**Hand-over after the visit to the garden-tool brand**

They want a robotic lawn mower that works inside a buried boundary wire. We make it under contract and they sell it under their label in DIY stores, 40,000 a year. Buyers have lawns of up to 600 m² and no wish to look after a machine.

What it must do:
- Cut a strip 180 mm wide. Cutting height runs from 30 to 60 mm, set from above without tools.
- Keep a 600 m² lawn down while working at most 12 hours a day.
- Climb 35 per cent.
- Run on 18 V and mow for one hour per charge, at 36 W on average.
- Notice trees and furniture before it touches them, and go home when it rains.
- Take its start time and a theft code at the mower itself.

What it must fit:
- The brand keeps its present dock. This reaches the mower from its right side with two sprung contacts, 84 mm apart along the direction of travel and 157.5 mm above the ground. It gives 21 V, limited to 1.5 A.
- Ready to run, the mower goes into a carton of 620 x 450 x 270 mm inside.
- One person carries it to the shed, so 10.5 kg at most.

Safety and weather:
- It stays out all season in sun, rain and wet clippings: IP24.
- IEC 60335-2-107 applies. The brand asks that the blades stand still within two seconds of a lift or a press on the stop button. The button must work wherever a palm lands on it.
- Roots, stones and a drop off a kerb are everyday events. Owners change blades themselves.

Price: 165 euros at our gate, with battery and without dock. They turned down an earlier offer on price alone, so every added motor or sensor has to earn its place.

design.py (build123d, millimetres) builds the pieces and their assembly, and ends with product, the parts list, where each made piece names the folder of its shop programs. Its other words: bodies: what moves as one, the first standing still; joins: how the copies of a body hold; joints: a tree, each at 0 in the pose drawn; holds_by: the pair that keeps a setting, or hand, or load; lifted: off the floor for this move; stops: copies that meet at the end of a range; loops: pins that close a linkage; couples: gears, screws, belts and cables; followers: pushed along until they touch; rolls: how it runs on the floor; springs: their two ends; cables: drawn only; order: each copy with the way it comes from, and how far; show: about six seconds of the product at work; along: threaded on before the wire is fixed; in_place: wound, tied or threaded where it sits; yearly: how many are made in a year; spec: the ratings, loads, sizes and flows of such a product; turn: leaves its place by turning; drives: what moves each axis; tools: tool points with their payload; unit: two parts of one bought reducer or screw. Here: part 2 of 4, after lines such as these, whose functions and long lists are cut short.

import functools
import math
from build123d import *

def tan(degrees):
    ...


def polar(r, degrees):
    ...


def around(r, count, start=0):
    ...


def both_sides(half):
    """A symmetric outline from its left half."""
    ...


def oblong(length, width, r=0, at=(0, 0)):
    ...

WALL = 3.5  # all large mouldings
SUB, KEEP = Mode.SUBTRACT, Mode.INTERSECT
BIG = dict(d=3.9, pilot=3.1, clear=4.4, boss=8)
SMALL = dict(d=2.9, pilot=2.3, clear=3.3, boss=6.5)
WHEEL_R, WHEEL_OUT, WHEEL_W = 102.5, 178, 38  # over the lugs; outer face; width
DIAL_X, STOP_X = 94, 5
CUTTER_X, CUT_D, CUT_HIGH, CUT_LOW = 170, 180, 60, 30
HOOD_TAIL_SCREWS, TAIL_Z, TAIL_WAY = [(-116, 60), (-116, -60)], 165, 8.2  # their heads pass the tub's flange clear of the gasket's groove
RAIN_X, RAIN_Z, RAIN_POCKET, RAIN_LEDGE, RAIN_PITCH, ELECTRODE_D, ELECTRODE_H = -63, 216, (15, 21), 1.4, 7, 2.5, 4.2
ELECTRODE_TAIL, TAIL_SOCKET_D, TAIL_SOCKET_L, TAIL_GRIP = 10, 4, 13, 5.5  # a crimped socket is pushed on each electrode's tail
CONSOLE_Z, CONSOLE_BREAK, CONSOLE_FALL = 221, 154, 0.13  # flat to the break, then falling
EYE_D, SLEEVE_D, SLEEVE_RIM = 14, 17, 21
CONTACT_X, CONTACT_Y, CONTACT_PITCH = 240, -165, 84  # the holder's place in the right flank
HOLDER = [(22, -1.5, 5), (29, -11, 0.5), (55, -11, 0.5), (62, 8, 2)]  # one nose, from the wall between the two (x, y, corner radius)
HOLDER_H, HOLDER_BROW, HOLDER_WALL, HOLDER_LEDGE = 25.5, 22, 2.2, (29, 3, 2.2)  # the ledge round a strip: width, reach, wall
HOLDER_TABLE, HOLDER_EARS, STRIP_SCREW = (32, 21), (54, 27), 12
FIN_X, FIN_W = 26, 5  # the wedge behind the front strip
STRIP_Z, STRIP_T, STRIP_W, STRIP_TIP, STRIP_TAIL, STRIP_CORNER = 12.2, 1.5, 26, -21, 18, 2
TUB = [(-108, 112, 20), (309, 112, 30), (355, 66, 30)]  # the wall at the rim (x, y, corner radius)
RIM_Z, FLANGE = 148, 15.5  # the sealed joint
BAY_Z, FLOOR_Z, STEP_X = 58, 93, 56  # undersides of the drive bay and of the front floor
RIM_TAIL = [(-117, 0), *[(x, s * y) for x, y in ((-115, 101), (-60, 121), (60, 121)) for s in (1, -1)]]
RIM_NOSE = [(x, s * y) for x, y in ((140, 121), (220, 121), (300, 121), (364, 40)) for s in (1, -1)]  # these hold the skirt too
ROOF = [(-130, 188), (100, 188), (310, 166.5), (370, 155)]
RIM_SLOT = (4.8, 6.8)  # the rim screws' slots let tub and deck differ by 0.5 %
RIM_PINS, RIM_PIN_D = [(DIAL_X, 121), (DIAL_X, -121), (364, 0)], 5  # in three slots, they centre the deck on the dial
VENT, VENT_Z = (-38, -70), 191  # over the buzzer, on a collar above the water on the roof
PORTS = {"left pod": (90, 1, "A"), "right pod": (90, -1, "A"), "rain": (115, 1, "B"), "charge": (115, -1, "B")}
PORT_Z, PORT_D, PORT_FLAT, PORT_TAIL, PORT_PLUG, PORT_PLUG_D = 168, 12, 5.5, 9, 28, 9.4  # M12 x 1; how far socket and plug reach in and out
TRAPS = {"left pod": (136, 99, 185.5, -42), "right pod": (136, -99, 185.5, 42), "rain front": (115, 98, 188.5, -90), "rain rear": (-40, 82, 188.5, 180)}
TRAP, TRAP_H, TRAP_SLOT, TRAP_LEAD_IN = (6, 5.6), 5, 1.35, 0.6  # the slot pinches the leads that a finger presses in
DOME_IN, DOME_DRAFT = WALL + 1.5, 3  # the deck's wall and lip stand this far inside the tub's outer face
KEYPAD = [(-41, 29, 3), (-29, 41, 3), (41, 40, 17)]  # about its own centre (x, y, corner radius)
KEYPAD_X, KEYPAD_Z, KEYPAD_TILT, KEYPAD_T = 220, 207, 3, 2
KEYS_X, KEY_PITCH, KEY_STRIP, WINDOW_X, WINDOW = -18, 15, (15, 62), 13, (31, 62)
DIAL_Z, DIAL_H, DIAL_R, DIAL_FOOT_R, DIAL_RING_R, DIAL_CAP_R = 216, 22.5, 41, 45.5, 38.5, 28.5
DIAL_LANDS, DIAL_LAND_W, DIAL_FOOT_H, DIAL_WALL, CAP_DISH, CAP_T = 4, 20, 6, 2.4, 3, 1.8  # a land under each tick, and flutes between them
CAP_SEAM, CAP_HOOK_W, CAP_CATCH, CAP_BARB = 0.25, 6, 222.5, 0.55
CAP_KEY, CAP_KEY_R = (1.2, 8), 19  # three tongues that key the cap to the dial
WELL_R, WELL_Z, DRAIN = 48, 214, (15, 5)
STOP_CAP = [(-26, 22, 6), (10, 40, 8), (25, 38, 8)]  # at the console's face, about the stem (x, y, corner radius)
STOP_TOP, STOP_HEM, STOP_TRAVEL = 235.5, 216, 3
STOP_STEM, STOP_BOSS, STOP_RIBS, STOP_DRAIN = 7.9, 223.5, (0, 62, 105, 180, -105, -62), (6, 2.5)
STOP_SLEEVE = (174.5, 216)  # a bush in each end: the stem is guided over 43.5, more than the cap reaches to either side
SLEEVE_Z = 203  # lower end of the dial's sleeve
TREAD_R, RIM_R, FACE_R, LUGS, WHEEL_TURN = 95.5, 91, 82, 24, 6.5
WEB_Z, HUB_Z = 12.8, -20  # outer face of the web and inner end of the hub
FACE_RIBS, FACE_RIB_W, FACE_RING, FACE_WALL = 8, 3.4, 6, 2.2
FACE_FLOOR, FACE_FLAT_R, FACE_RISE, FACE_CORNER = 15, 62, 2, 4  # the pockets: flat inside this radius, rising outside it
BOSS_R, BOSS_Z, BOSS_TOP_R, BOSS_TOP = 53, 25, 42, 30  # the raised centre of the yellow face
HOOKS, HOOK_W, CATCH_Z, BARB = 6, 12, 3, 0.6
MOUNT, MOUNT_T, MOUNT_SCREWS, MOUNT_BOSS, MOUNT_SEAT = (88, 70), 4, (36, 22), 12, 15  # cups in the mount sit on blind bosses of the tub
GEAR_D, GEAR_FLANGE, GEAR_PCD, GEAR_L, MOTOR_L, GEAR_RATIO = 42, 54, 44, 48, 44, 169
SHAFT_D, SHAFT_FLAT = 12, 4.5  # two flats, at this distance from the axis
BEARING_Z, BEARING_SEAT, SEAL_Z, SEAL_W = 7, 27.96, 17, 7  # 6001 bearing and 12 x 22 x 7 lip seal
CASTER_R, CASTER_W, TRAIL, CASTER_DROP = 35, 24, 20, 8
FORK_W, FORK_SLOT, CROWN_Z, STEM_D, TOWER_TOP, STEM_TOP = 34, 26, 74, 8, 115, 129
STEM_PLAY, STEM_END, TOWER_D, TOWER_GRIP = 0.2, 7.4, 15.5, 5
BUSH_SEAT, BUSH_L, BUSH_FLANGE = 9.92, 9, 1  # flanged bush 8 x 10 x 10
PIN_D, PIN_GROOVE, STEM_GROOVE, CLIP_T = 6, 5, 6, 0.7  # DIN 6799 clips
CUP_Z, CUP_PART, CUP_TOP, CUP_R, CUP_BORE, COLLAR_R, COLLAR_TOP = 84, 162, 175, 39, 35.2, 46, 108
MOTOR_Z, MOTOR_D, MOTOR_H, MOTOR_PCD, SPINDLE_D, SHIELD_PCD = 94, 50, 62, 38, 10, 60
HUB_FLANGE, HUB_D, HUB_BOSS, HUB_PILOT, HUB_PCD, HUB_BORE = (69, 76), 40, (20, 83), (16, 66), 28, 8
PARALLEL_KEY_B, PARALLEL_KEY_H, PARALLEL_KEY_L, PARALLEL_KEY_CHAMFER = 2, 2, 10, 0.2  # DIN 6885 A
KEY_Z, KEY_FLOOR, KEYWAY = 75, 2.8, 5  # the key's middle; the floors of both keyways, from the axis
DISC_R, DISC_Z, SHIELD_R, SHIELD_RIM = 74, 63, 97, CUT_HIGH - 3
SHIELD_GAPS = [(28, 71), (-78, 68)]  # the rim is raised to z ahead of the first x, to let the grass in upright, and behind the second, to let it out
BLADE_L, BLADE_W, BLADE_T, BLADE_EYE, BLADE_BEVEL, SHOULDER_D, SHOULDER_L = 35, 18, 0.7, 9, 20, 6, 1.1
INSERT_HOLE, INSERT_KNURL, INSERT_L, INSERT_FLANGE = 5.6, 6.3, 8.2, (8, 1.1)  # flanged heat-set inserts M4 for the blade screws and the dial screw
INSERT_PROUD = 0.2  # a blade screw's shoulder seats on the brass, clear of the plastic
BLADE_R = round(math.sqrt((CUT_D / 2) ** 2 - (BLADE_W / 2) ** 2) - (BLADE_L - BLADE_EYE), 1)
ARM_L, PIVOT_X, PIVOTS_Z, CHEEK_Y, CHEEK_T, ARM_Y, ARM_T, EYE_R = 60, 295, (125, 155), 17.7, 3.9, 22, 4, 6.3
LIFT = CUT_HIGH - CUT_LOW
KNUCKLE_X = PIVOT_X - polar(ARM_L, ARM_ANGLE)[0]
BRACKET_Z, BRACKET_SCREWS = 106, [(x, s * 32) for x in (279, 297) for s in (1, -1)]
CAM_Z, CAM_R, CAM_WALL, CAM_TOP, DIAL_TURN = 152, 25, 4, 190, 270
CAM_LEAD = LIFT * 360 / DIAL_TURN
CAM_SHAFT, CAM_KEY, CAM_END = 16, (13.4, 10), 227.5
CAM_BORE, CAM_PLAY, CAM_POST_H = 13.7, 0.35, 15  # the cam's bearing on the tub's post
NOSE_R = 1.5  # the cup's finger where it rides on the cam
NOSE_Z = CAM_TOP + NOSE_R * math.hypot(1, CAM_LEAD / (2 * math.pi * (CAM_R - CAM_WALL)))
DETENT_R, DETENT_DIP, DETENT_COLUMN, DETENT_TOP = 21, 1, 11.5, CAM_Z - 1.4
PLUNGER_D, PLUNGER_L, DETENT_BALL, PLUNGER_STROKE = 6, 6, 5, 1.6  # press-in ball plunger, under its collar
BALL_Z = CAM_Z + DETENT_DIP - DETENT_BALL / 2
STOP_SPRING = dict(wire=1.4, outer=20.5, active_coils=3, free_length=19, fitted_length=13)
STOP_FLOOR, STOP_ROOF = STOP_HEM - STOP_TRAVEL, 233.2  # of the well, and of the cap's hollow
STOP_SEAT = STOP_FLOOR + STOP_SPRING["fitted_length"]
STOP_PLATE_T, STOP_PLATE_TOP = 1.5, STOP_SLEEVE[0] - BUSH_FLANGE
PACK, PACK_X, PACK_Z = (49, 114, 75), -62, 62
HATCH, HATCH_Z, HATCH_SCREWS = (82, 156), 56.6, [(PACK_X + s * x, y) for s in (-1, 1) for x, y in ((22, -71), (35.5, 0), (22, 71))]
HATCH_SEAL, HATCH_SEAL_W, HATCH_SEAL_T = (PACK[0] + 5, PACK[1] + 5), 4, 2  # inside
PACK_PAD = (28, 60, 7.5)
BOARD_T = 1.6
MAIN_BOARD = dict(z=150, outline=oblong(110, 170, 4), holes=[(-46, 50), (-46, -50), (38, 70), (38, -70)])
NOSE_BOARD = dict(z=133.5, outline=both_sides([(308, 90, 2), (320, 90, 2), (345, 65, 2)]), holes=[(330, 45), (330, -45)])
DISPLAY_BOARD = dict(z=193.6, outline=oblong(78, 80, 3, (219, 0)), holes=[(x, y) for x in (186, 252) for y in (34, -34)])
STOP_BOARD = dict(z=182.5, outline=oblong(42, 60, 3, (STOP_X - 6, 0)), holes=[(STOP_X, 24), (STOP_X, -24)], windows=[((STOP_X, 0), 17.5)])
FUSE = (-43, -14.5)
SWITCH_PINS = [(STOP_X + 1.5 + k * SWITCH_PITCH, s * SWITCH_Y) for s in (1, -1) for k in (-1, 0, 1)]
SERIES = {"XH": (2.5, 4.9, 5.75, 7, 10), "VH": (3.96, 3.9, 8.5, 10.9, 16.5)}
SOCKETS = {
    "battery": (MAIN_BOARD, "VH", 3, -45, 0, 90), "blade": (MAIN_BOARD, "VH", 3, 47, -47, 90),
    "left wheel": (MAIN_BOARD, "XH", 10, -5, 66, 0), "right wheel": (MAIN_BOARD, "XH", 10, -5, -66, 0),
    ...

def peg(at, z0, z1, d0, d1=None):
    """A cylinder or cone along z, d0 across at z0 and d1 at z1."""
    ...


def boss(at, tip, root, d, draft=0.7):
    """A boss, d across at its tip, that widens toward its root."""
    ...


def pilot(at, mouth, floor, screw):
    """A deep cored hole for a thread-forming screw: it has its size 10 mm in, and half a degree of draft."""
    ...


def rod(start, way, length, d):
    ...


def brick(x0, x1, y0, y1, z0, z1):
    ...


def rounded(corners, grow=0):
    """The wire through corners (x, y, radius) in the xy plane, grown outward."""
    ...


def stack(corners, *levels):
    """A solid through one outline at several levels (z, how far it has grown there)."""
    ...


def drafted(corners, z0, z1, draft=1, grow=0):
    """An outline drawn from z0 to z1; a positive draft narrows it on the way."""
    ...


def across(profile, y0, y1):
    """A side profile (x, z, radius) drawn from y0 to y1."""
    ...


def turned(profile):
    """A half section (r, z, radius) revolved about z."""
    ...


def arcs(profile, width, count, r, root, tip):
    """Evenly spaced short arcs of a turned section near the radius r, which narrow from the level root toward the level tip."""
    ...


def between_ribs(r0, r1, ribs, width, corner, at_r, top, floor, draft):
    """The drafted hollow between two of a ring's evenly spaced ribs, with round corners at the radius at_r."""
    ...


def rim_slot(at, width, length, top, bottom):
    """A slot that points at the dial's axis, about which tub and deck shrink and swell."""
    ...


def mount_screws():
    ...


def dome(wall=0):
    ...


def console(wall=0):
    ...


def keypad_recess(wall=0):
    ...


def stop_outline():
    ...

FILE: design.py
def drain(reach=80):
    """The channel that lets rain out of the dial's well, on the right."""
    return brick(DIAL_X + 3 - DRAIN[0] / 2, DIAL_X + 3 + DRAIN[0] / 2, 6 - WELL_R, -reach, WELL_Z, WELL_Z + DRAIN[1])


def stop_drain(reach=60):
    """The channel that lets rain out of the stop cap's well, backward under the top insert."""
    return brick(STOP_X + STOP_CAP[0][0] + 2, STOP_X - reach, -STOP_DRAIN[0] / 2, STOP_DRAIN[0] / 2, STOP_FLOOR, STOP_FLOOR + STOP_DRAIN[1])


def port_at(name):
    """On the deck's side wall; z looks out of it."""
    x, side, _ = PORTS[name]
    out, up = polar(1, DOME_DRAFT)
    return Plane((x, side * (TUB[0][1] - DOME_IN - (PORT_Z - RIM_Z) * tan(DOME_DRAFT)), PORT_Z), x_dir=(1, 0, 0), z_dir=(0, side * out, up)).location


def port_holes(side, reach=115):
    """The sockets' holes in one wall, each with a flat against turning."""
    hole = rod((0, side * 100, PORT_Z - 0.1), (0, side, 0), reach - 100, PORT_D + 0.4) - brick(PORT_FLAT + 0.15, 10, -reach, reach, 0, 2 * PORT_Z)
    return [Pos(x, 0) * hole for x, s, _ in PORTS.values() if s == side]


def trap_at(name):
    """On the floor of the slot; x runs along the lead."""
    x, y, z, turn = TRAPS[name]
    return Pos(x, y, z) * Rot(0, 0, turn)


def lead_trap():
    """Two jaws on one foot, with a lead-in between them."""
    draft = TRAP_H * tan(0.6)
    slot = stack(oblong(2 * TRAP[0], TRAP_SLOT), (0, 0), (TRAP_H - 1, draft), (TRAP_H, draft + TRAP_LEAD_IN))
    return drafted(oblong(*TRAP), -3, TRAP_H, 1) - slot


def deck_bosses():
    """Bosses (place, lower end, root) for the display board and the stop board."""
    under_keypad = [(at, DISPLAY_BOARD["z"] + BOARD_T, KEYPAD_Z - (at[0] - KEYPAD_X) * tan(KEYPAD_TILT) - 1.5) for at in DISPLAY_BOARD["holes"]]
    return under_keypad + [(at, STOP_BOARD["z"] + BOARD_T, STOP_FLOOR - 2) for at in STOP_BOARD["holes"]]


def stop_gland():
    """The shelf for the stem's O-ring, which the upper bush keeps in."""
    return STOP_SLEEVE[1] - BUSH_L - 1.8


@functools.cache
def deck_outside():
    high = STOP_SLEEVE[1]
    with BuildPart() as deck:
        add(drafted(both_sides(TUB), RIM_Z, RIM_Z + WALL, 1, FLANGE))
        add(drafted(both_sides(TUB), RIM_Z, RIM_Z - 8, 0, -1))  # stock for the lip
        add(dome())
        add([boss(at, TAIL_Z, RIM_Z + 1, 14, 1) for at in HOOD_TAIL_SCREWS])
        add([console(), boss(VENT, VENT_Z, ROOF[0][1] - 1, 14, 5)])
        add([trap_at(name) * lead_trap() for name in TRAPS])
        add(Pos(DIAL_X, 0) * turned([(CAM_SHAFT / 2 + 3.7, WELL_Z), (WELL_R - 0.3, WELL_Z), (WELL_R, CONSOLE_Z - 1.2), (WELL_R + 2.4, CONSOLE_Z + 1.2), (0, CONSOLE_Z + 1.2), (0, SLEEVE_Z - 1),
                                     (CAM_SHAFT / 2 + 0.25, SLEEVE_Z - 1), (CAM_SHAFT / 2 + 0.37, WELL_Z + 0.4), (CAM_SHAFT / 2 + 1.58, WELL_Z + 0.4), (CAM_SHAFT / 2 + 1.6, WELL_Z + 3), (CAM_SHAFT / 2 + 3.6, WELL_Z + 3)]), mode=SUB)
        add(drafted(stop_outline(), STOP_FLOOR, CONSOLE_Z + 1, -1, 0.8), mode=SUB)
        add(boss((STOP_X, 0), high, STOP_FLOOR - 1, 16.5, 3))  # it centres the spring, and stands above the water in the well
        add(peg((STOP_X, 0), stop_gland(), high + 1, BUSH_SEAT), mode=SUB)
        add(keypad_recess(), mode=SUB)
        for x, (length, width) in ((KEYS_X, (KEY_STRIP[0] - 5, KEY_STRIP[1] - 5)), (WINDOW_X, (WINDOW[0] - 5, WINDOW[1] - 5))):
            add(drafted(oblong(length, width, 2, (KEYPAD_X + x, 0)), KEYPAD_Z - 8, KEYPAD_Z + 3, -1), mode=SUB)
        add(brick(DIAL_X + WELL_R + 3, CONSOLE_BREAK - 1, -0.5, 0.5, CONSOLE_Z - 0.5, CONSOLE_Z + 1), mode=SUB)  # the dial's index
        add([rim_slot(at, *RIM_SLOT, RIM_Z + 4, RIM_Z - 1) for at in RIM_TAIL + RIM_NOSE] + [rim_slot(at, RIM_PIN_D + 0.2, 8, RIM_Z + 4, RIM_Z - 1) for at in RIM_PINS], mode=SUB)
        add([peg(at, TAIL_Z - 4, TAIL_Z + 1, BIG["clear"]) for at in HOOD_TAIL_SCREWS] + [boss(VENT, ROOF[0][1] - 4, VENT_Z + 1, 7)], mode=SUB)
    return deck.part


@functools.cache
def deck_inside():
    low = STOP_SLEEVE[0]
    with BuildPart() as room:
        add(brick(-170, 420, -170, 170, 110, RIM_Z))
        add(drafted(both_sides(TUB), RIM_Z, RIM_Z - 4, 5, -DOME_IN), mode=SUB)  # the lip that leads it onto the tub's pins
        add(dome(WALL))
        add([boss(at, TAIL_Z - WALL, RIM_Z - 1, 8.6, 1) for at in HOOD_TAIL_SCREWS])
        add(console(WALL))
        add(peg((DIAL_X, 0), WELL_Z - WALL, CONSOLE_Z + 2, 2 * (WELL_R + 2.3), 2 * (WELL_R + 3)), mode=SUB)
        add(drafted(oblong(DRAIN[0] + 5, 30, at=(DIAL_X + 3, -WELL_R - 7)), WELL_Z - 2.5, CONSOLE_Z, -1), mode=SUB)
        add(drafted(oblong(26, STOP_DRAIN[0] + 4, at=(STOP_X + STOP_CAP[0][0] - 13, 0)), STOP_FLOOR - 2, CONSOLE_Z, -1), mode=SUB)
        add(drafted(stop_outline(), STOP_FLOOR - WALL, CONSOLE_Z + 2, -1, 3.4), mode=SUB)
        add([boss((DIAL_X, 0), SLEEVE_Z, WELL_Z - 1, CAM_SHAFT + 6, 1), boss((STOP_X, 0), low, STOP_FLOOR - 1, 14.5, 0.6)], mode=SUB)
        add([peg((STOP_X, 0), low - 1, low + BUSH_L + 0.5, BUSH_SEAT), boss((STOP_X, 0), stop_gland(), low, STOP_STEM + 0.5)])
        add(keypad_recess(WALL), mode=SUB)
        add([boss(at, end, root + 0.5, SMALL["boss"]) for at, end, root in deck_bosses()], mode=SUB)
        add([pilot(at, end, root, SMALL) for at, end, root in deck_bosses()])
    return room.part


def make_deck():
    with BuildPart() as deck:
        add(deck_outside())
        add(deck_inside(), mode=SUB)
        add([drain(), stop_drain(), *port_holes(1), *port_holes(-1)], mode=SUB)
    return deck.part


def hatch_lip():
    return oblong(PACK[0] + 3.2, PACK[1] + 3.2, 3.6)


def make_battery_hatch():
    screws = [(x - PACK_X, y) for x, y in HATCH_SCREWS]
    with BuildPart() as hatch:
        add(stack(oblong(*HATCH, 8), (-2.6, -1), (-1.6, 0), (0, 0.03)))
        add(drafted(hatch_lip(), 0, 4.5, 3) - drafted(hatch_lip(), 0, 4.5, -1, -1.8))
        add([boss(at, BAY_Z - HATCH_Z, 0, 7.5) for at in screws])
        with Locations(*screws):
            Hole(BIG["clear"] / 2)
    return hatch.part


def make_hatch_seal():
    with BuildPart() as seal:
        with BuildSketch():
            RectangleRounded(*[side + 2 * HATCH_SEAL_W for side in HATCH_SEAL], 4 + HATCH_SEAL_W)
            RectangleRounded(*HATCH_SEAL, 4, mode=SUB)
        extrude(amount=HATCH_SEAL_T)
    return seal.part


def make_battery_pad():
    with BuildPart() as pad:
        with BuildSketch():
            RectangleRounded(*PACK_PAD[:2], 4)
        extrude(amount=PACK_PAD[2])
    return pad.part


# ---------------------------------------------------------------- Charging contacts


NOSES = (-CONTACT_PITCH / 2, CONTACT_PITCH / 2)


def holder_body(wall=0):
    """Two noses with sloping brows and the wall between them, and a table for its strip behind each."""
    outline, front, (width, end) = [*HOLDER, *[(-x, y, r) for x, y, r in reversed(HOLDER)]], HOLDER[1][1], HOLDER_TABLE
    with BuildPart() as body:
        add(drafted(outline, -wall, HOLDER_H - wall, 1, wall * (tan(1) - 1)))
        add(Rot(0, 0, 90) * across([(front - 2, HOLDER_BROW - 1 - 1.1 * wall), (front + 10, HOLDER_H + 1 - 1.1 * wall), (front - 2, HOLDER_H + 1)], -70, 70), mode=SUB)
        add([drafted(oblong(width, end + 3, 2, (x, (end - 3) / 2)), -wall, STRIP_Z - wall, 2, wall * (tan(2) - 1)) for x in NOSES])
    return body.part


def strip_slots(reach=STRIP_TIP):
    return [brick(x - STRIP_W / 2 - 0.15, x + STRIP_W / 2 + 0.15, reach, HOLDER[-1][1] + 1, STRIP_Z, STRIP_Z + STRIP_T + 0.2) for x in NOSES]


def make_contact_holder():
    ears, front, (width, reach, wall) = [(s * HOLDER_EARS[0], HOLDER_EARS[1]) for s in (1, -1)], HOLDER[1][1], HOLDER_LEDGE
    top = STRIP_Z + STRIP_T
    fin = [(STRIP_TIP, STRIP_Z - 1.2), (STRIP_TIP, top + 0.3), (front + 2, HOLDER_BROW - 1), (0, HOLDER_BROW - 1), (0, STRIP_Z - 2)]
    with BuildPart() as holder:
        add(holder_body())
        add([drafted(oblong(9, 13, 4, (x, y - 2)), 0, 2.5, 2) for x, y in ears])
        add([drafted(oblong(width, reach + 9, at=(x, front + (9 - reach) / 2)), STRIP_Z - wall, top + 0.2 + wall, 1) for x in NOSES])
        add(Rot(0, 0, 90) * across(fin, -70, 70) & drafted(oblong(FIN_W, 60, at=(FIN_X, 0)), STRIP_Z - 2, HOLDER_H, 1))
        add(holder_body(HOLDER_WALL), mode=SUB)
        add([boss((x, STRIP_SCREW), 3, STRIP_Z - 1, SMALL["boss"]) for x in NOSES])
        add([peg((x, STRIP_SCREW), 2, STRIP_Z + 1, SMALL["pilot"]) for x in NOSES] + [peg(at, -1, 4, SMALL["clear"]) for at in ears] + strip_slots(), mode=SUB)
    return holder.part


def strip_outline():
    x, c = STRIP_W / 2, STRIP_CORNER
    side = [(x - c, STRIP_TIP, 1.5), (x, STRIP_TIP + c, 1.5), (x, STRIP_TAIL, 3)]
    return [*side, *[(-u, v, r) for u, v, r in reversed(side)]]


def make_charging_strip():
    with BuildPart() as strip:
        with BuildSketch():
            add(Face(rounded(strip_outline())))
        extrude(amount=STRIP_T, dir=(0, 0, 1))
        with Locations((0, STRIP_SCREW)):
            Hole(SMALL["clear"] / 2)
    return strip.part


# ---------------------------------------------------------------- Controls


def make_keypad_plate():
    with BuildPart() as plate:
        add(drafted(both_sides(KEYPAD), 0, KEYPAD_T, 1))
        add(drafted(both_sides(KEYPAD), KEYPAD_T - 0.3, KEYPAD_T, 0, -4.5) - drafted(both_sides(KEYPAD), KEYPAD_T - 0.3, KEYPAD_T, 0, -5.2), mode=SUB)  # border
        add([drafted(oblong(*size, r, (x, 0)), 0, KEYPAD_T, 0, 0.1) for x, size, r in ((KEYS_X, KEY_STRIP, 4), (WINDOW_X, WINDOW, 7))], mode=SUB)
        add(drafted(oblong(*KEY_STRIP, 4, (KEYS_X, 0)), 0, 0.7, 0, 2.3), mode=SUB)  # clamps the key mat's rim
    return plate.part


def make_display_window():
    with BuildPart() as window:
        add(drafted(oblong(*WINDOW, 7), 0, KEYPAD_T, 1))
    return window.part


def key_places():
    return [(k - 1.5) * KEY_PITCH for k in range(4)]


def make_key_mat():
    with BuildPart() as mat:
        add(drafted(oblong(*KEY_STRIP, 4), 0, 0.85, 0, 2))
        add(drafted(oblong(*KEY_STRIP, 4), 0.85, KEYPAD_T + 0.2, 3))
        add([brick(-6, 6, y + KEY_PITCH / 2 - 0.4, y + KEY_PITCH / 2 + 0.4, KEYPAD_T - 0.4, 3) for y in key_places()[:-1]], mode=SUB)  # lets each key flex alone
        add([peg((0, y), 0, -7.4, 4, 3.4) for y in key_places()])
    return mat.part


def dial_key(z0, z1, grow=0):
    """The two-flat end of the cam's shaft."""
    return boss((0, 0), z1, z0, CAM_KEY[0] + 2 * grow, 0.5) & drafted(oblong(20, CAM_KEY[1] + 2 * grow), z1, z0, -0.5)


def at_cap_hooks(profile, width):
    return arcs(profile, width, 3, DIAL_CAP_R, DIAL_Z + DIAL_H, CAP_CATCH - 5)


def cap_keys(z0, z1, thicker=0, wider=0, draft=-0.6):
    key = drafted(oblong(CAP_KEY[0] + thicker, CAP_KEY[1] + wider, at=(CAP_KEY_R, 0)), z0, z1, draft)
    return [Rot(0, 0, 60 + k * 120) * key for k in range(3)]


def dial_body(wall=0):
    """A drum with a chamfered top, and four flutes that end on its foot."""
    z, top = DIAL_Z, DIAL_Z + DIAL_H
    flute = between_ribs(DIAL_R - wall, DIAL_FOOT_R + 4, DIAL_LANDS, DIAL_LAND_W - 2 * wall, 2.5 + wall, DIAL_R - wall, top, z + DIAL_FOOT_H - wall, 1.5)
    with BuildPart() as body:
        add(turned([(0, z - wall), (DIAL_FOOT_R - wall, z - wall), (DIAL_FOOT_R - 0.8 - wall, top - 5.5 - 0.4 * wall), (DIAL_RING_R - 0.4 * wall, top - wall), (0, top - wall)]))
        add([Rot(0, 0, k * 360 / DIAL_LANDS) * flute for k in range(DIAL_LANDS)], mode=SUB)
    return body.part


def make_dial():
    top, w = DIAL_Z + DIAL_H, DIAL_WALL
    with BuildPart() as dial:
        add(dial_body())
        add(dial_body(w), mode=SUB)
        add(peg((0, 0), CAM_END, top - 1, 2 * (DIAL_CAP_R + w - 0.2), 2 * (DIAL_CAP_R + w)))
        add(turned([(0, CAM_END + 2.5), (DIAL_CAP_R, CAM_END + 2.5), (DIAL_CAP_R, CAM_END + 5.4), (DIAL_CAP_R + 0.1, top), (0, top)]), mode=SUB)  # the cap's recess
        add(boss((0, 0), WELL_Z + 3.4, CAM_END + 1, 19))
        add(dial_key(WELL_Z + 3, CAM_END, 0.08), mode=SUB)
        add(cap_keys(CAM_END - 1, CAM_END + 3, 0.4, 0.25, 0), mode=SUB)
        Hole(4.5 / 2, depth=top)
        add(at_cap_hooks([(DIAL_CAP_R, CAM_END), (DIAL_CAP_R + 0.06, CAP_CATCH), (DIAL_CAP_R + 1.8, CAP_CATCH), (DIAL_CAP_R + 1.9, CAM_END)], CAP_HOOK_W + 0.4))
        add(at_cap_hooks([(DIAL_CAP_R - 2.4, CAM_END - 1), (DIAL_CAP_R, CAM_END - 1), (DIAL_CAP_R, CAM_END + 3), (DIAL_CAP_R - 2.4, CAM_END + 3)], CAP_HOOK_W + 0.4), mode=SUB)
        add([Rot(0, 0, -k * DIAL_TURN / 3) * brick(DIAL_CAP_R + 2, DIAL_RING_R - 2, -0.6, 0.6, top - 0.4, top + 1) for k in range(4)], mode=SUB)  # ticks for 60, 50, 40 and 30 mm
    return dial.part


def make_dial_cap():
    """Its barbs slope both ways, so that a blade in the seam prises it out."""
    r, top, barb = DIAL_CAP_R - CAP_SEAM, DIAL_Z + DIAL_H, DIAL_CAP_R + CAP_BARB
    lower, tip = top - CAP_DISH - CAP_T, CAP_CATCH - 2.8
    with BuildPart() as cap:
        add(turned([(0, top - CAP_DISH), (r - 4, top - CAP_DISH, 2), (r - 0.7, top), (r - 0.1, top), (r, lower), (0, lower)]))
        add(at_cap_hooks([(r - 1.2, lower), (r - 0.9, tip), (r - 0.1, tip), (barb, CAP_CATCH - 0.9), (barb, CAP_CATCH - 0.55), (r + 0.12, CAP_CATCH + 0.13), (r, lower)], CAP_HOOK_W))
        add(cap_keys(CAM_END + 2.5, lower + 0.5, 0, 3) + cap_keys(CAM_END + 0.3, CAM_END + 2.5))  # their shoulders stand on the dial's floor
    return cap.part


def stop_hollow(wider=0):
    return stack(both_sides(STOP_CAP), (STOP_HEM, wider - 2.1), (CONSOLE_Z + 0.7, wider - 2.25), (STOP_ROOF + wider, 0.75 * wider - 5.3))


def make_stop_cap():
    """Ribs carry a push on either wing to the stem's boss, and seat the spring."""
    r, inside = (STOP_STEM - 0.09) / 2, STOP_SPRING["outer"] / 2 - STOP_SPRING["wire"] - 0.3
    side = [(4.5, STOP_BOSS + 0.5), (inside - 0.6, STOP_BOSS + 0.5), (inside, STOP_SEAT), (14, STOP_SEAT), (50, STOP_ROOF - 2), (50, STOP_ROOF + 1), (4.5, STOP_ROOF + 1)]
    rib = across(side, -1, 1) & drafted(oblong(120, 1.4), STOP_ROOF + 1, STOP_BOSS, 0.6)
    with BuildPart() as cap:
        add(stack(both_sides(STOP_CAP), (STOP_HEM, 0.1), (CONSOLE_Z + 1, 0), (STOP_TOP - 1.6, -3.2), (STOP_TOP - 0.4, -3.9), (STOP_TOP, -5)))
        add(stop_hollow(), mode=SUB)
        add([Rot(0, 0, turn) * rib & stop_hollow(0.8) for turn in STOP_RIBS])
        add(boss((0, 0), STOP_BOSS, STOP_ROOF + 1, STOP_STEM + 3.6, 1.2))
        add(turned([(0, STOP_BOSS), (r + 0.5, STOP_BOSS), (r + 0.07, STOP_BOSS + 0.5), (r, STOP_ROOF - 2.9), (r, STOP_ROOF), (0, STOP_ROOF)]), mode=SUB)  # a lead-in, a drafted length that the knurl cuts into, and a land
    return cap.part


def stop_groove():
    """The lower edge of the groove for the clip under the plate."""
    return STOP_PLATE_TOP - STOP_PLATE_T - CLIP_T - 0.05

def stop_stem_profile(groove=True):
    """The plate is held between a shoulder and a clip, so that it must follow the cap."""
    r, pin, z = STOP_STEM / 2, PIN_D / 2 - 0.03, stop_groove()
    neck = [(pin, z), (PIN_GROOVE / 2, z), (PIN_GROOVE / 2, z + CLIP_T + 0.05), (pin, z + CLIP_T + 0.05)] if groove else []
    return [(0, z - 2.3), (pin - 0.5, z - 2.3), (pin, z - 1.7), *neck, (pin, STOP_PLATE_TOP), (r - 0.3, STOP_PLATE_TOP), (r, STOP_PLATE_TOP + 0.6),
            (r, STOP_ROOF - 0.5), (r - 0.4, STOP_ROOF), (0, STOP_ROOF)]


def make_stop_stem():
    with BuildPart() as stem:
        add(turned(stop_stem_profile()))
    return stem.part


def make_stop_spring():
    with BuildPart() as spring:
        with BuildSketch():
            Circle(STOP_SPRING["outer"] / 2)
            Circle(STOP_SPRING["outer"] / 2 - STOP_SPRING["wire"], mode=SUB)
        extrude(amount=STOP_SPRING["fitted_length"])
    return spring.part


def make_eye_sleeve():
    """Holds a transducer in its pod, with a bead behind the pod's wall and a lip behind the transducer; z = 0 is the transducer's face."""
    r, R = EYE_D / 2 - 0.1, SLEEVE_D / 2 + 0.1
    with BuildPart() as holder:
        add(turned([(r, 0.2), (SLEEVE_RIM / 2, 0.2, 1.5), (SLEEVE_RIM / 2, -2), (R, -2), (R, -3.8), (R + 0.5, -4), (R + 0.5, -4.6), (R - 0.3, -6.5), (R - 0.6, -10.2), (r - 2, -10.2), (r - 2, -9), (r, -9)]))
    return holder.part


def electrode_profile():
    r = ELECTRODE_D / 2 - 0.02
    return [(0, -ELECTRODE_TAIL), (r - 0.3, -ELECTRODE_TAIL), (r, 0.5 - ELECTRODE_TAIL), (r, 0), (1.6, 0), (1.5, ELECTRODE_H, 1.3), (0, ELECTRODE_H)]


def make_rain_electrode():
    with BuildPart() as pin:
        add(turned(electrode_profile()))
    return pin.part


# ---------------------------------------------------------------- Drive wheels and their mounts (z runs outward along the axle)


def shaft_seat():
    """The wheel's bore with its two flats: a lead-in, a drafted length, and a land that fits the shaft."""
    r, land = SHAFT_D / 2 + 0.05, WEB_Z - 11
    side = [(r + 0.9, HUB_Z - 0.4), (r + 0.22, HUB_Z + 0.5), (r, land), (r, WEB_Z + 1)]
    flat_side = [(SHAFT_FLAT + 0.27, HUB_Z - 0.4), (SHAFT_FLAT + 0.05, land), (SHAFT_FLAT + 0.05, WEB_Z + 1)]
    return turned([(0, HUB_Z - 0.4), *side, (0, WEB_Z + 1)]) & across([*flat_side, *[(-x, z) for x, z in reversed(flat_side)]], -10, 10)


def at_hooks(profile, width):
    return arcs(profile, width, HOOKS, FACE_R, WEB_Z + 4, -4)


def hook_slots():
    return at_hooks([(FACE_R - 3.2, WEB_Z + 1), (FACE_R - 3, CATCH_Z), (FACE_R + 0.2, CATCH_Z), (FACE_R + 0.3, WEB_Z)], HOOK_W + 0.6)


def make_wheel():
    half, web = WHEEL_W / 2, WEB_Z - WALL
    with BuildPart() as wheel:
        add(turned([(0, HUB_Z), (8.8, HUB_Z), (9.3, web, 1), (FACE_R + 2.9, web), (FACE_R + 3.1, half - 6), (RIM_R - 3.2, half - 6), (RIM_R - 2.8, -half), (RIM_R, -half), (RIM_R + 0.35, half - 3),
                    (FACE_R + 0.4, half - 3), (FACE_R + 0.3, WEB_Z), (0, WEB_Z)]))
        rib = across([(8, HUB_Z + 2), (30, -8), (RIM_R - 14, -8), (RIM_R - 2, 2 - half), (RIM_R - 2, half - 5), (FACE_R + 1.5, half - 5), (FACE_R + 1.5, web + 1), (8, web + 1)], -2, 2)
        rib &= drafted(oblong(2 * RIM_R + 4, 2.3), half, HUB_Z, 0.6)
        add([Rot(0, 0, 15 + k * 30) * rib for k in range(12)])
        add(shaft_seat(), mode=SUB)
        add(at_hooks([(FACE_R, web + 1), (FACE_R, CATCH_Z), (FACE_R + 2.7, CATCH_Z), (FACE_R + 2.9, web), (FACE_R + 2.9, web + 1)], HOOK_W + 0.4))
        add(hook_slots(), mode=SUB)
    return wheel.part


def make_tyre():
    half = WHEEL_W / 2
    with BuildPart() as tyre:
        add(turned([(RIM_R, -half), (TREAD_R - 0.3, -half), (TREAD_R, 0), (TREAD_R - 0.3, half - 0.4), (TREAD_R - 0.7, half), (FACE_R + 0.4, half), (FACE_R + 0.4, half - 3), (RIM_R + 0.35, half - 3)]))
        root = [(TREAD_R - 1.5, y, z) for y, z in ((-4.6, 0), (4.6, 0), (4.2, half - 0.4), (-4.2, half - 0.4))]
        tip = [(WHEEL_R - 0.02 * z, y, z) for y, z in ((-1.6, 0), (1.6, 0), (1.3, half - 2.5), (-1.3, half - 2.5))]
        lug = Solid.make_loft([Wire.make_polygon(root), Wire.make_polygon(tip)], ruled=True)
        add([Rot(0, 0, (k + row / 2) * 360 / LUGS) * Rot(180 * row, 0, 0) * lug for k in range(LUGS) for row in (0, 1)])  # two staggered rows
    return tyre.part


def make_wheel_face():
    half, w, ring, edge = WHEEL_W / 2, FACE_WALL, FACE_R - FACE_RING, FACE_FLOOR + FACE_RISE
    over_floor = turned([(BOSS_R - 0.1, half), (BOSS_R + 0.5, FACE_FLOOR, 0.6), (FACE_FLAT_R, FACE_FLOOR), (ring + 1, edge), (ring + 1, half)])
    pocket = between_ribs(BOSS_R - 3, ring, FACE_RIBS, FACE_RIB_W, FACE_CORNER, ring, half, FACE_FLOOR - 1, 4) & over_floor
    with BuildPart() as face:
        add(turned([(0, BOSS_TOP), (BOSS_TOP_R, BOSS_TOP, 2), (BOSS_R - 1, BOSS_Z, 0.6), (BOSS_R - 0.3, half), (FACE_R - 0.6, half), (FACE_R - 0.1, half - 0.5), (FACE_R, WEB_Z),
                    (FACE_R - 1.9, WEB_Z), (FACE_R - 2, half - w), (ring + 1.9, half - w), (ring + 1.8, edge - w), (FACE_FLAT_R, WEB_Z), (BOSS_R + 0.7 - w, WEB_Z),
                    (BOSS_R - 0.8 - w, BOSS_Z - 1.5), (BOSS_TOP_R - 0.5, BOSS_TOP - w, 2), (0, BOSS_TOP - w)]))
        add([Rot(0, 0, k * 360 / FACE_RIBS) * pocket for k in range(FACE_RIBS)], mode=SUB)
        catch, tip = CATCH_Z - 0.1, CATCH_Z - 3.6
        add(at_hooks([(FACE_R - 1.9, WEB_Z), (FACE_R - 1.5, tip), (FACE_R - 0.4, tip), (FACE_R + 0.2 + BARB, catch - 0.5), (FACE_R + 0.2 + BARB, catch), (FACE_R + 0.1, catch), (FACE_R, WEB_Z)], HOOK_W))
    return face.part


def mount_cups():
    """The hollows that take the tub's bosses, each with a lead-in."""
    r = BIG["boss"] / 2 + 0.25
    return [Pos(*at) * turned([(0, 0), (r + 0.7, 0), (r + 0.2, 0.6), (r, MOUNT_BOSS), (0, MOUNT_BOSS)]) for at in mount_screws()]


def make_drive_mount(stock=0):
    """stock: what the mould leaves in the bearing seat, to be bored out."""
    top, r = SEAL_Z + SEAL_W + 0.3, BEARING_SEAT / 2
    seat = [(r + 2, -1), (r - stock / 2, 1 + stock / 2), (r - stock, BEARING_Z + 8)]
    with BuildPart() as mount:
        add(drafted(oblong(*MOUNT, 8), 0, MOUNT_T, 2))
        add(turned([(0, 1), (17.4, 1), (17.1, SEAL_Z, 1.5), (14.3, SEAL_Z + 1), (14.1, top), (0, top)]))
        for k, reach in enumerate((MOUNT[0] / 2, MOUNT[1] / 2) * 2):
            add(Rot(0, 0, k * 90) * (across([(15, 3), (reach - 3, 3), (reach - 3.5, MOUNT_T + 1), (15, SEAL_Z - 1)], -2, 2) & drafted(oblong(100, 2.6), 3, SEAL_Z, 1)))
        add(turned([(0, -1), *seat, (11.5, BEARING_Z + 8), (11.5, BEARING_Z + 8.5), (9, BEARING_Z + 8.5), (9, SEAL_Z), (11, SEAL_Z), (11, top - 0.6), (11.6, top + 1), (0, top + 1)]), mode=SUB)
        add(peg((0, 0), 0, 1.9, 64.2) - peg((0, 0), 0, 1.9, 57.2), mode=SUB)  # groove for the 58 x 2.5 O-ring
        add([boss(at, MOUNT_SEAT, 1, BIG["boss"] + 5, 1) for at in mount_screws()])
        add(mount_cups() + [peg(at, 0, MOUNT_SEAT, BIG["clear"]) for at in mount_screws()], mode=SUB)
        with Locations(*around(GEAR_PCD / 2, 4, 45)):
            Hole(4.5 / 2)
    return mount.part


# ---------------------------------------------------------------- Casters (about the stem, on the ground)


def fork_slot():
    return drafted(oblong(120, FORK_SLOT), CROWN_Z, 0, -0.6)


def fork_bore():
    return peg((0, 0), CROWN_Z - 1, FLOOR_Z - 1, STEM_D - STEM_PLAY - 0.08)


def make_caster_fork():
    side = [(-TRAIL - 12, CASTER_R - 9, 9), (-TRAIL + 8, CASTER_R - 9, 9), (14, CROWN_Z - 6, 15), (12, CROWN_Z + 4, 3), (-15, CROWN_Z + 4, 3)]
    with BuildPart() as fork:
        add(Rot(90, 0, 0) * stack(side, (-FORK_W / 2, -0.3), (0, 0), (FORK_W / 2, -0.3)))
        add(peg((0, 0), CROWN_Z + 3, FLOOR_Z - 1, 15))
        add([fork_slot(), fork_bore(), rod((-TRAIL, -FORK_W, CASTER_R), (0, 1, 0), 2 * FORK_W, PIN_D + 0.1)], mode=SUB)
    return fork.part


def make_caster_wheel():
    half, hub = CASTER_W / 2, FORK_SLOT / 2
    side = [(PIN_D / 2 + 0.2, hub), (5.8, hub), (6.1, 1.5, 1), (CASTER_R - 4.3, 1.5, 1), (CASTER_R - 4.1, half), (CASTER_R - 1.8, half, 1), (CASTER_R - 0.1, half / 2, 12)]
    with BuildPart() as wheel:
        add(turned([*side, (CASTER_R, 0), *[(r, -z, *rest) for r, z, *rest in reversed(side)], (PIN_D / 2 + 0.07, 0)]))
        rib = stack(oblong(CASTER_R - 7.5, 2, at=((CASTER_R + 2.5) / 2, 0)), (2 - half, -0.2), (0, 0), (half - 2, -0.2))
        add([Rot(0, 0, k * 60) * rib for k in range(6)])
    return wheel.part


def stem_groove():
    return TOWER_TOP + 1 + CASTER_DROP


def stem_profile(groove=True):
    r, end, z = (STEM_D - STEM_PLAY) / 2, STEM_END / 2, stem_groove()
    neck = [(end, z), (STEM_GROOVE / 2, z), (STEM_GROOVE / 2, z + CLIP_T + 0.05), (end, z + CLIP_T + 0.05)] if groove else []
    return [(0, CROWN_Z - 2.4), (5.6, CROWN_Z - 2.4), (6, CROWN_Z - 2), (6, CROWN_Z), (r, CROWN_Z), (r, z - 1.5), (end, z - 1), *neck, (end, STEM_TOP), (3.05, STEM_TOP), (3.05, STEM_TOP - 1.5), (0, STEM_TOP - 1.5)]


def make_caster_stem():
    with BuildPart() as stem:
        add(turned(stem_profile()))
    return stem.part


def make_tower_cap():
    """Stretched over a caster's tower, it keeps out the water that comes up the stem; the nose board over it keeps it on."""
    r, low, top = TOWER_D / 2, TOWER_TOP - TOWER_GRIP, STEM_TOP + 2
    with BuildPart() as cap:
        add(turned([(r - 0.1, low), (r + 1.2, low), (r + 0.3, top + 1, 2), (0, top + 1), (0, top), (r - 0.9, top, 1), (r - 0.2, TOWER_TOP + 1)]))
    return cap.part


AXLE_GRIP, ARM_GRIP = FORK_W + 0.3, 2 * ARM_Y + ARM_T + 0.3


def pin_profile(grip, groove=True):
    """A headed pin with a groove for its clip; z = 0 is under the head."""
    r = PIN_D / 2 - 0.03
    neck = [(r, grip), (PIN_GROOVE / 2, grip), (PIN_GROOVE / 2, grip + CLIP_T + 0.05), (r, grip + CLIP_T + 0.05)] if groove else []
    return [(0, -2), (4.1, -2), (4.5, -1.6), (4.5, 0), (r, 0), *neck, (r, grip + 2.4), (r - 0.5, grip + 3), (0, grip + 3)]


def make_caster_axle():
    with BuildPart() as pin:
        add(turned(pin_profile(AXLE_GRIP)))
    return pin.part


def make_arm_pin():
    with BuildPart() as pin:
        add(turned(pin_profile(ARM_GRIP)))
    return pin.part


# ---------------------------------------------------------------- Height setting


def make_height_cam():
    inner, shoulder, end = CAM_R - CAM_WALL, SLEEVE_Z - 0.4, CAM_END - INSERT_FLANGE[1]  # the dial is clamped on the insert's flange
    height = lambda angle: CAM_TOP + CAM_LEAD * angle / 360
    angles = range(-DIAL_TURN - 15, 31, 15)
    over_ramp = [Wire.make_polygon([(*polar(r, a), z) for r, z in ((inner - 2, height(a)), (CAM_R + 2, height(a)), (CAM_R + 2, CAM_TOP + 12), (inner - 2, CAM_TOP + 12))]) for a in angles]
    gap = [polar(15, 15), polar(40, 15), polar(40, 345 - DIAL_TURN + 4), polar(15, 345 - DIAL_TURN + 4)]
    with BuildPart() as cam:
        add(turned([(inner - 0.2, CAM_Z + 1), (CAM_R, CAM_Z + 1), (CAM_R - 0.5, CAM_TOP + 4), (inner + 0.3, CAM_TOP + 4)]))
        add(Solid.make_loft(over_ramp), mode=SUB)
        add(drafted(gap, CAM_Z + WALL, CAM_TOP + 6, -1), mode=SUB)
        add(turned([(0, WELL_Z - 1), (4.9, WELL_Z - 1), (5.1, shoulder - 3), (6.4, shoulder - 4), (CAM_BORE / 2, CAM_Z + 0.6), (7.4, CAM_Z), (CAM_R + 0.1, CAM_Z), (CAM_R + 0.05, CAM_Z + WALL), (10, CAM_Z + WALL, 1),
                    (9.5, shoulder), (CAM_SHAFT / 2 + 0.05, shoulder), (CAM_SHAFT / 2 - 0.08, WELL_Z + 2.4), (CAM_SHAFT / 2 - 0.7, WELL_Z + 3), (0, WELL_Z + 3)]))
        add(dial_key(WELL_Z + 2, CAM_END) & peg((0, 0), WELL_Z, end, CAM_SHAFT))
        add([peg((0, 0), end, end - INSERT_L, INSERT_HOLE), peg((0, 0), end - INSERT_L, WELL_Z + 1, INSERT_HOLE, INSERT_HOLE - 0.2)], mode=SUB)
        with Locations(*[(*polar(DETENT_R, 180 - k * DIAL_TURN / 3), BALL_Z) for k in range(4)]):
            Sphere(DETENT_BALL / 2 + 0.02, mode=SUB)
        for angle, side in ((180, 1), (180 - DIAL_TURN, -1)):  # the stops, which meet the detent's column
            add(Rot(0, 0, angle) * drafted(oblong(8, 2.4, at=(DETENT_R - 1, side * (DETENT_COLUMN / 2 + 1.25))), CAM_Z + 1, CAM_Z - 4.6, 1))
        add(Rot(0, 0, 225) * drafted(oblong(3, 19, at=(DETENT_R - 1.2, 0)), CAM_Z + 1, CAM_Z - 4.6, 1))  # a web that backs each stop with the other
    return cam.part


def cheeks(profile, widest):
    """A pair of upright plates of this side profile, drafted both ways from the level `widest`."""
    levels = [(z, -abs(z - widest) * tan(0.6)) for z in (widest - 70, widest, widest + 70)]
    return [across(profile, s * (CHEEK_Y - 4), s * (CHEEK_Y + 4)) & stack(oblong(700, CHEEK_T, at=(100, s * CHEEK_Y)), *levels) for s in (1, -1)]


def pin_holes(x, heights, reach=40):
    return [rod((x, -reach, z), (0, 1, 0), 2 * reach, PIN_D + 0.1) for z in heights]


def knuckles_z():
    return [z + LIFT / 2 for z in PIVOTS_Z]


def finger(under=False):
    """The cup's finger over the cam, about the spindle; or the room under it."""
    tip, root = DIAL_X + CAM_R - CAM_WALL - 1.5 - CUTTER_X, 1 - CUP_R
    lower = [(-CUP_R - 3.4, CUP_PART), (DIAL_X + CAM_R + 3.5 - CUTTER_X, NOSE_Z - 4), (DIAL_X + CAM_R + 3 - CUTTER_X, NOSE_Z), (tip, NOSE_Z)]
    profile = lower + ([(tip - 0.5, CUP_PART)] if under else [(tip + 0.2, NOSE_Z + 5), (root + 1, NOSE_Z + 8), (root + 1, CUP_PART)])
    return across(profile, -3, 3) & drafted(oblong(200, 4.2), CUP_PART, CAM_TOP + 20, 0.6)


def make_motor_cup():
    x, (low, high), floor = KNUCKLE_X - CUTTER_X, knuckles_z(), CUP_Z + WALL
    lean = lambda z: (z - floor) * tan(0.55)
    with BuildPart() as cup:
        add(turned([(0, CUP_Z), (CUP_R - lean(CUP_PART), CUP_Z, 2), (CUP_R, CUP_PART), (CUP_R - 0.4, NOSE_Z + 8), (CUP_BORE + lean(NOSE_Z + 8), NOSE_Z + 8), (CUP_BORE, floor, 1), (0, floor)]))
        add(across([(-30, CUP_TOP), (50, CUP_TOP), (50, NOSE_Z + 10), (-36, NOSE_Z + 10)], -50, 50), mode=SUB)  # only the finger's post stays high
        add(turned([(CUP_R - 1, CUP_PART - 2.4), (CUP_R + 3.4, CUP_PART - 2.4), (CUP_R + 3.5, CUP_PART), (CUP_R - 1, CUP_PART)]))  # shoulder for the bellows
        add(finger())
        add(rod((finger().bounding_box().min.X + 0.1, 0, NOSE_Z), (1, 0, 0), CAM_WALL + 4, 2 * NOSE_R))
        add(cheeks([(33.5, CUP_PART), (x - 7.5, CUP_PART), (x - 6.5, low - 6.5, 5), (x + 6.5, low - 6.5, 5), (x + 7.2, CUP_PART), (x + 6.8, high + 6.5, 5), (33.5, CUP_TOP - 0.5)], CUP_PART))
        add(drafted(oblong(x - 40, 2 * CHEEK_Y, at=(x / 2 + 12.5, 0)), CUP_PART, CUP_PART + WALL, 1))
        add(peg((0, 0), floor + 20, CUP_TOP + 3, 2 * (CUP_BORE + lean(floor + 20)), 2 * (CUP_BORE + lean(CUP_TOP + 3))), mode=SUB)
        add([boss((0, 0), MOTOR_Z, floor - 1, 27), peg((0, 0), CUP_Z + 1, CUP_Z - 3, 26, 25.6)])  # seal housing and labyrinth lip
        add([boss(at, MOTOR_Z, floor - 1, 8.4) for at in around(MOTOR_PCD / 2, 4)] + [boss(at, CUP_Z + 11, floor - 1, SMALL["boss"]) for at in around(SHIELD_PCD / 2, 4, 45)])
        add(turned([(0, CUP_Z - 4), (11.2, CUP_Z - 4), (11, CUP_Z), (6, CUP_Z), (6, CUP_Z + 1.5), (11, CUP_Z + 1.5), (11, MOTOR_Z - 0.5), (11.6, MOTOR_Z + 0.5), (0, MOTOR_Z + 0.5)]), mode=SUB)
        add([peg(at, CUP_Z - 1, MOTOR_Z + 1, 4.5) for at in around(MOTOR_PCD / 2, 4)] + [peg(at, CUP_Z - 1, CUP_Z + 9, SMALL["pilot"]) for at in around(SHIELD_PCD / 2, 4, 45)], mode=SUB)
        add(pin_holes(x, (low, high)), mode=SUB)
    return cup.part


def make_lift_arm():
    """Two legs and a web, from the fixed pivot along -x."""
    with BuildPart() as arm:
        with BuildSketch(Plane.XZ):
            with Locations((-ARM_L / 2, 0)):
                SlotCenterToCenter(ARM_L, 2 * EYE_R)
        extrude(amount=ARM_Y + ARM_T, both=True)
        add(Compound([stack(oblong(3 * ARM_L, ARM_T, at=(0, s * ARM_Y)), (-8, -0.14), (0, 0), (8, -0.14)) for s in (1, -1)]), mode=KEEP)
        with Locations((-ARM_L / 2, 0, 0)):
            Box(ARM_L - 30, 2 * ARM_Y, WALL)
        add(pin_holes(0, [0]) + pin_holes(-ARM_L, [0]), mode=SUB)
    return arm.part


def make_arm_bracket():
    top, base = PIVOTS_Z[1] + 6.5, BRACKET_Z + WALL
    with BuildPart() as bracket:
        add(drafted(oblong(30, 76, 5, (PIVOT_X - 7, 0)), BRACKET_Z, base, 1))
        add(cheeks([(PIVOT_X - 12, base - 1), (PIVOT_X + 7.5, base - 1), (PIVOT_X + 6.5, top, 5), (PIVOT_X - 6.5, top, 5)], base - 1))
        add(drafted(oblong(2.8, 2 * CHEEK_Y, at=(PIVOT_X + 5.3, 0)), base - 1, PIVOTS_Z[1] - 6, 0.6))
        add(pin_holes(PIVOT_X, PIVOTS_Z) + [peg(at, BRACKET_Z - 1, base + 1, BIG["clear"]) for at in BRACKET_SCREWS], mode=SUB)
    return bracket.part


CUFF, BELLOWS_T, CUP_CLIP_Z = 9, 1.2, CUP_PART - 7.3


def bellows_line():
    """The inner face of the bellows (r, z), from the tub's collar up to the cup."""
    low, high = COLLAR_TOP + 1, CUP_PART - CUFF - 2.4
    folds = [(r, low + (high - low) * k / 8) for k, r in enumerate((COLLAR_R - 0.2, 55, 43.5, 54, 42.5, 52.5, 40.5, 49.5, CUP_R - 0.2))]
    return [(COLLAR_R - 0.2, low - CUFF - 2), *folds, (CUP_R - 0.2, high + CUFF)]


def make_bellows():
    line = bellows_line()
    with BuildPart() as bellows:
        add(turned(line + [(r + BELLOWS_T * (1 if k in (0, 1, len(line) - 2, len(line) - 1) else 1.5), z) for k, (r, z) in enumerate(line)][::-1]))
        add(turned([(CUP_R + 0.5, CUP_CLIP_Z - 1.5), (CUP_R + 2.2, CUP_CLIP_Z - 1), (CUP_R + 2.2, CUP_CLIP_Z), (CUP_R + 0.5, CUP_CLIP_Z)]))  # a bead that keeps the clip on the cuff
    return bellows.part


# ---------------------------------------------------------------- Cutter (about the spindle)


def shield_gaps():
    gaps = []
    for x, z in SHIELD_GAPS:
        way = math.copysign(1, x)
        gaps.append(across([(x, SHIELD_RIM - 1), (x + 8 * way, z, 4), (200 * way, z), (200 * way, SHIELD_RIM - 1)], -200, 200))
    return gaps


def make_blade_shield():
    """At both sides the rim stays under the blades, as a guard."""
    under, rim = CUP_Z - 2.5, SHIELD_RIM
    with BuildPart() as shield:
        add(turned([(24.5, CUP_Z), (CUP_R - 0.5, CUP_Z), (CUP_R - 0.3, CUP_Z + 3), (CUP_R + 1.3, CUP_Z + 3), (CUP_R + 1.5, CUP_Z), (62, CUP_Z, 20), (SHIELD_R - 4, CUP_Z - 8, 6), (SHIELD_R - 0.06, rim + 3), (SHIELD_R, rim),
                    (SHIELD_R - 2.5, rim), (SHIELD_R - 6.1, CUP_Z - 10, 3.5), (61.7, under, 17.5), (24.5, under)]))
        rib = across([(CUP_R + 1, CUP_Z - 1), (62, CUP_Z - 1), (SHIELD_R - 9, CUP_Z - 8), (SHIELD_R - 9.5, CUP_Z - 5), (66, CUP_Z + 2), (CUP_R + 1, CUP_Z + 2.5)], -2, 2) & drafted(oblong(200, 1.9), CUP_Z - 9, CUP_Z + 4, 1)
        add([Rot(0, 0, k * 30) * rib for k in range(12)])
        add([peg(at, under - 1, CUP_Z + 1, SMALL["clear"]) for at in around(SHIELD_PCD / 2, 4, 45)] + shield_gaps(), mode=SUB)
    return shield.part


def hub_profile():
    (low, high), (boss_d, top), (pilot, end), r = HUB_FLANGE, HUB_BOSS, HUB_PILOT, HUB_BORE / 2
    return [(r, end), (pilot / 2 - 0.5, end), (pilot / 2, end + 0.5), (pilot / 2, low), (HUB_D / 2, low), (HUB_D / 2, high), (boss_d / 2, high), (boss_d / 2, top - 0.5), (boss_d / 2 - 0.5, top), (r + 0.3, top), (r, top - 0.3)]


def make_blade_hub():
    """A key drives it, and a screw in the spindle's end clamps it against the spindle's shoulder."""
    with BuildPart() as hub:
        add(turned(hub_profile()))
        add([peg(at, *HUB_FLANGE, 4) for at in around(HUB_PCD / 2, 3, 60)], mode=SUB)  # M4
        add(brick(0, KEYWAY, -PARALLEL_KEY_B / 2, PARALLEL_KEY_B / 2, HUB_PILOT[1], HUB_BOSS[1]), mode=SUB)
    return hub.part


def make_blade_disc():
    top, pad, seat = HUB_FLANGE[0], CUT_HIGH + SHOULDER_L + INSERT_PROUD, CUT_HIGH + SHOULDER_L + INSERT_L
    with BuildPart() as disc:
        add(turned([(HUB_PILOT[0] / 2 + 0.1, top), (26, top, 10), (44, DISC_Z + WALL, 13), (DISC_R - 2.4, DISC_Z + WALL), (DISC_R - 2.2, DISC_Z + 7), (DISC_R - 0.2, DISC_Z + 7), (DISC_R, DISC_Z),
                    (43.7, DISC_Z, 16), (25.7, top - WALL, 7), (HUB_PILOT[0] / 2 + 0.1, top - WALL)]))
        add([peg(at, pad, DISC_Z + 1, 12, 14) for at in around(BLADE_R, 3)] + [boss(at, seat, DISC_Z + 2, 12) for at in around(BLADE_R, 3)])
        add([peg(at, pad - 1, seat + 1, INSERT_HOLE) for at in around(BLADE_R, 3)] + [peg(at, DISC_Z, top + 1, 4.5) for at in around(HUB_PCD / 2, 3, 60)], mode=SUB)
    return disc.part


def make_blade():
    """About its eye; both long edges cut, so that the disc may run either way."""
    bevel = BLADE_T / tan(BLADE_BEVEL)
    with BuildPart() as blade:
        with BuildSketch(Plane.YZ.offset(-BLADE_EYE)):
            Polygon((-BLADE_W / 2, 0), (BLADE_W / 2, 0), (BLADE_W / 2 - bevel, BLADE_T), (bevel - BLADE_W / 2, BLADE_T), align=None)
        extrude(amount=BLADE_L)
        Hole(SHOULDER_D / 2 + 0.15)
    return blade.part


def blade_screw_profile(shank=4):
    r, neck = shank / 2, (4 - 0.65 * 0.7) / 2  # M4, and the blank that it is rolled from
    return [(0, -2.8), (3.6, -2.8), (4.5, -1.8), (4.5, 0), (SHOULDER_D / 2, 0), (SHOULDER_D / 2, SHOULDER_L), (neck, SHOULDER_L), (neck, SHOULDER_L + 0.6), (r, SHOULDER_L + 0.9), (r, 8.6), (r - 0.4, 9), (0, 9)]


def make_blade_screw():
    with BuildPart() as screw:
        add(turned(blade_screw_profile()))
        with BuildSketch(Plane.XY.offset(-2.8)):
            RegularPolygon(1.5, 6, major_radius=False)
        extrude(amount=1.8, mode=SUB)
    return screw.part


# ---------------------------------------------------------------- Boards


def bare_board(sizes, pins=(), drill=1.5):
    with BuildPart() as board:
        with BuildSketch():
            add(Face(rounded(sizes["outline"])))
            with Locations(*sizes["holes"]):
                Circle(1.6, mode=SUB)
            for at, d in [*[(at, drill) for at in pins], *sizes.get("windows", [])]:
                with Locations(at):
                    Circle(d / 2, mode=SUB)
        extrude(amount=BOARD_T, dir=(0, 0, 1))
    return board.part


def make_main_board():
    posts = [(x, y + k * SERIES["VH"][0]) for _, series, _, x, y, _ in SOCKETS.values() if series == "VH" for k in (-1, 0, 1)]
    fuse = [(FUSE[0] + u, FUSE[1] + v) for u in (-4.96, 4.96) for v in (-1.7, 1.7)]
    return bare_board(MAIN_BOARD, posts + fuse, 1.7)


def make_nose_board():
    return bare_board(NOSE_BOARD)


def make_display_board():
    return bare_board(DISPLAY_BOARD)


def make_stop_board():
    return bare_board(STOP_BOARD, SWITCH_PINS)


# ---------------------------------------------------------------- Bought parts


def revolved(profile):
    with BuildPart() as part:
        add(turned(profile))
    return part.part


def make_ring(bore, outside, height):
    return revolved([(bore / 2, 0), (outside / 2, 0), (outside / 2, height), (bore / 2, height)])


def pan_screw(d, length, head, height, tip, point):
    with BuildPart() as screw:
        add(turned([(0, -length), (tip / 2, -length), (d / 2, point - length), (d / 2, 0), (head / 2, 0), (head / 2, 0.5 * height), (0.32 * head, height), (0, height)]))
        add([Rot(0, 0, turn) * across([(-0.28 * head, height), (0, 0.25 * height), (0.28 * head, height)], -0.06 * head, 0.06 * head) for turn in (0, 90)], mode=SUB)
    return screw.part


def make_tapping_screw(size, length):
    d = size["d"]
    return pan_screw(d, length, 1.9 * d, 0.83 * d, 0.2 * d, 0.8 * d)


def make_machine_screw(d, length):
    """ISO 7045."""
    return pan_screw(d, length, *{4: (8, 3.1), 5: (9.5, 3.7)}[d], 0.77 * d, 0.12 * d)


def make_parallel_key_key():
    with BuildPart() as key:
        with BuildSketch():
            SlotOverall(PARALLEL_KEY_L, PARALLEL_KEY_B)
        extrude(amount=PARALLEL_KEY_H)
        chamfer(key.faces().sort_by(Axis.Z)[0].edges() + key.faces().sort_by(Axis.Z)[-1].edges(), PARALLEL_KEY_CHAMFER)
    return key.part


def make_panel_nut():
    with BuildPart() as nut:
        with BuildSketch():
            RegularPolygon(7, 6, major_radius=False)
            Circle(PORT_D / 2, mode=SUB)
        extrude(amount=2)
    return nut.part


def make_brass_insert():
    """z = 0 is under the flange. It is drawn at its core; the knurls, which melt 0.35 into the wall all round, are left out."""
    r, (flange, t) = INSERT_HOLE / 2 + 0.02, INSERT_FLANGE
    return revolved([(2, t), (flange / 2, t), (flange / 2, 0), (r, 0), (r, -INSERT_L), (2, -INSERT_L)])


def make_e_clip(groove, outside, thickness):
    """DIN 6799."""
    with BuildPart() as clip:
        with BuildSketch():
            Circle(outside / 2)
            Circle(groove / 2, mode=SUB)
            Polygon((0, 0.41 * groove), (0, -0.41 * groove), (0.3 * groove, -0.41 * groove), (outside, -0.6 * groove), (outside, 0.6 * groove), (0.3 * groove, 0.41 * groove), align=None, mode=SUB)
        extrude(amount=thickness)
    return clip.part


def make_o_ring(bore, cord):
    with BuildPart() as ring:
        Torus((bore + cord) / 2, cord / 2)
    return ring.part


def make_detent_body():
    """z = 0 is under the collar; the ball and its spring are captive in it."""
    r, bore = PLUNGER_D / 2, DETENT_BALL / 2 + 0.03
    return revolved([(0, -PLUNGER_L), (r - 0.4, -PLUNGER_L), (r, 0.6 - PLUNGER_L), (r, 0), (r + 0.25, 0), (r + 0.25, 1), (bore, 1), (bore, 1 - DETENT_BALL - 0.2), (0, 1 - DETENT_BALL - 0.2)])


def make_detent_ball():
    with BuildPart() as ball:
        Sphere(DETENT_BALL / 2)
    return ball.part


def make_disc(d, height):
    with BuildPart() as disc:
        add(peg((0, 0), 0, height, d))
    return disc.part


def make_lip_seal(shaft):
    """DIN 3760, 22 across; the air side lies on z = 0."""
    r, h, w = shaft / 2, 11 - shaft / 2, SEAL_W
    ring = [(0.93, 0), (1, 0.1), (1, 0.9), (0.93, 1), (0.76, 1), (0.72, 0.95), (0.72, 0.28)]
    lip = [(0.3, 0.28), (0.25, 0.42), (0.4, 0.6), (0.4, 0.72), (0.3, 0.95), (0.23, 0.95), (0, 0.72), (0.2, 0.28), (0.22, 0)]
    return revolved([(r + a * h, b * w) for a, b in ring] + [(r + a * w, b * w) for a, b in lip])
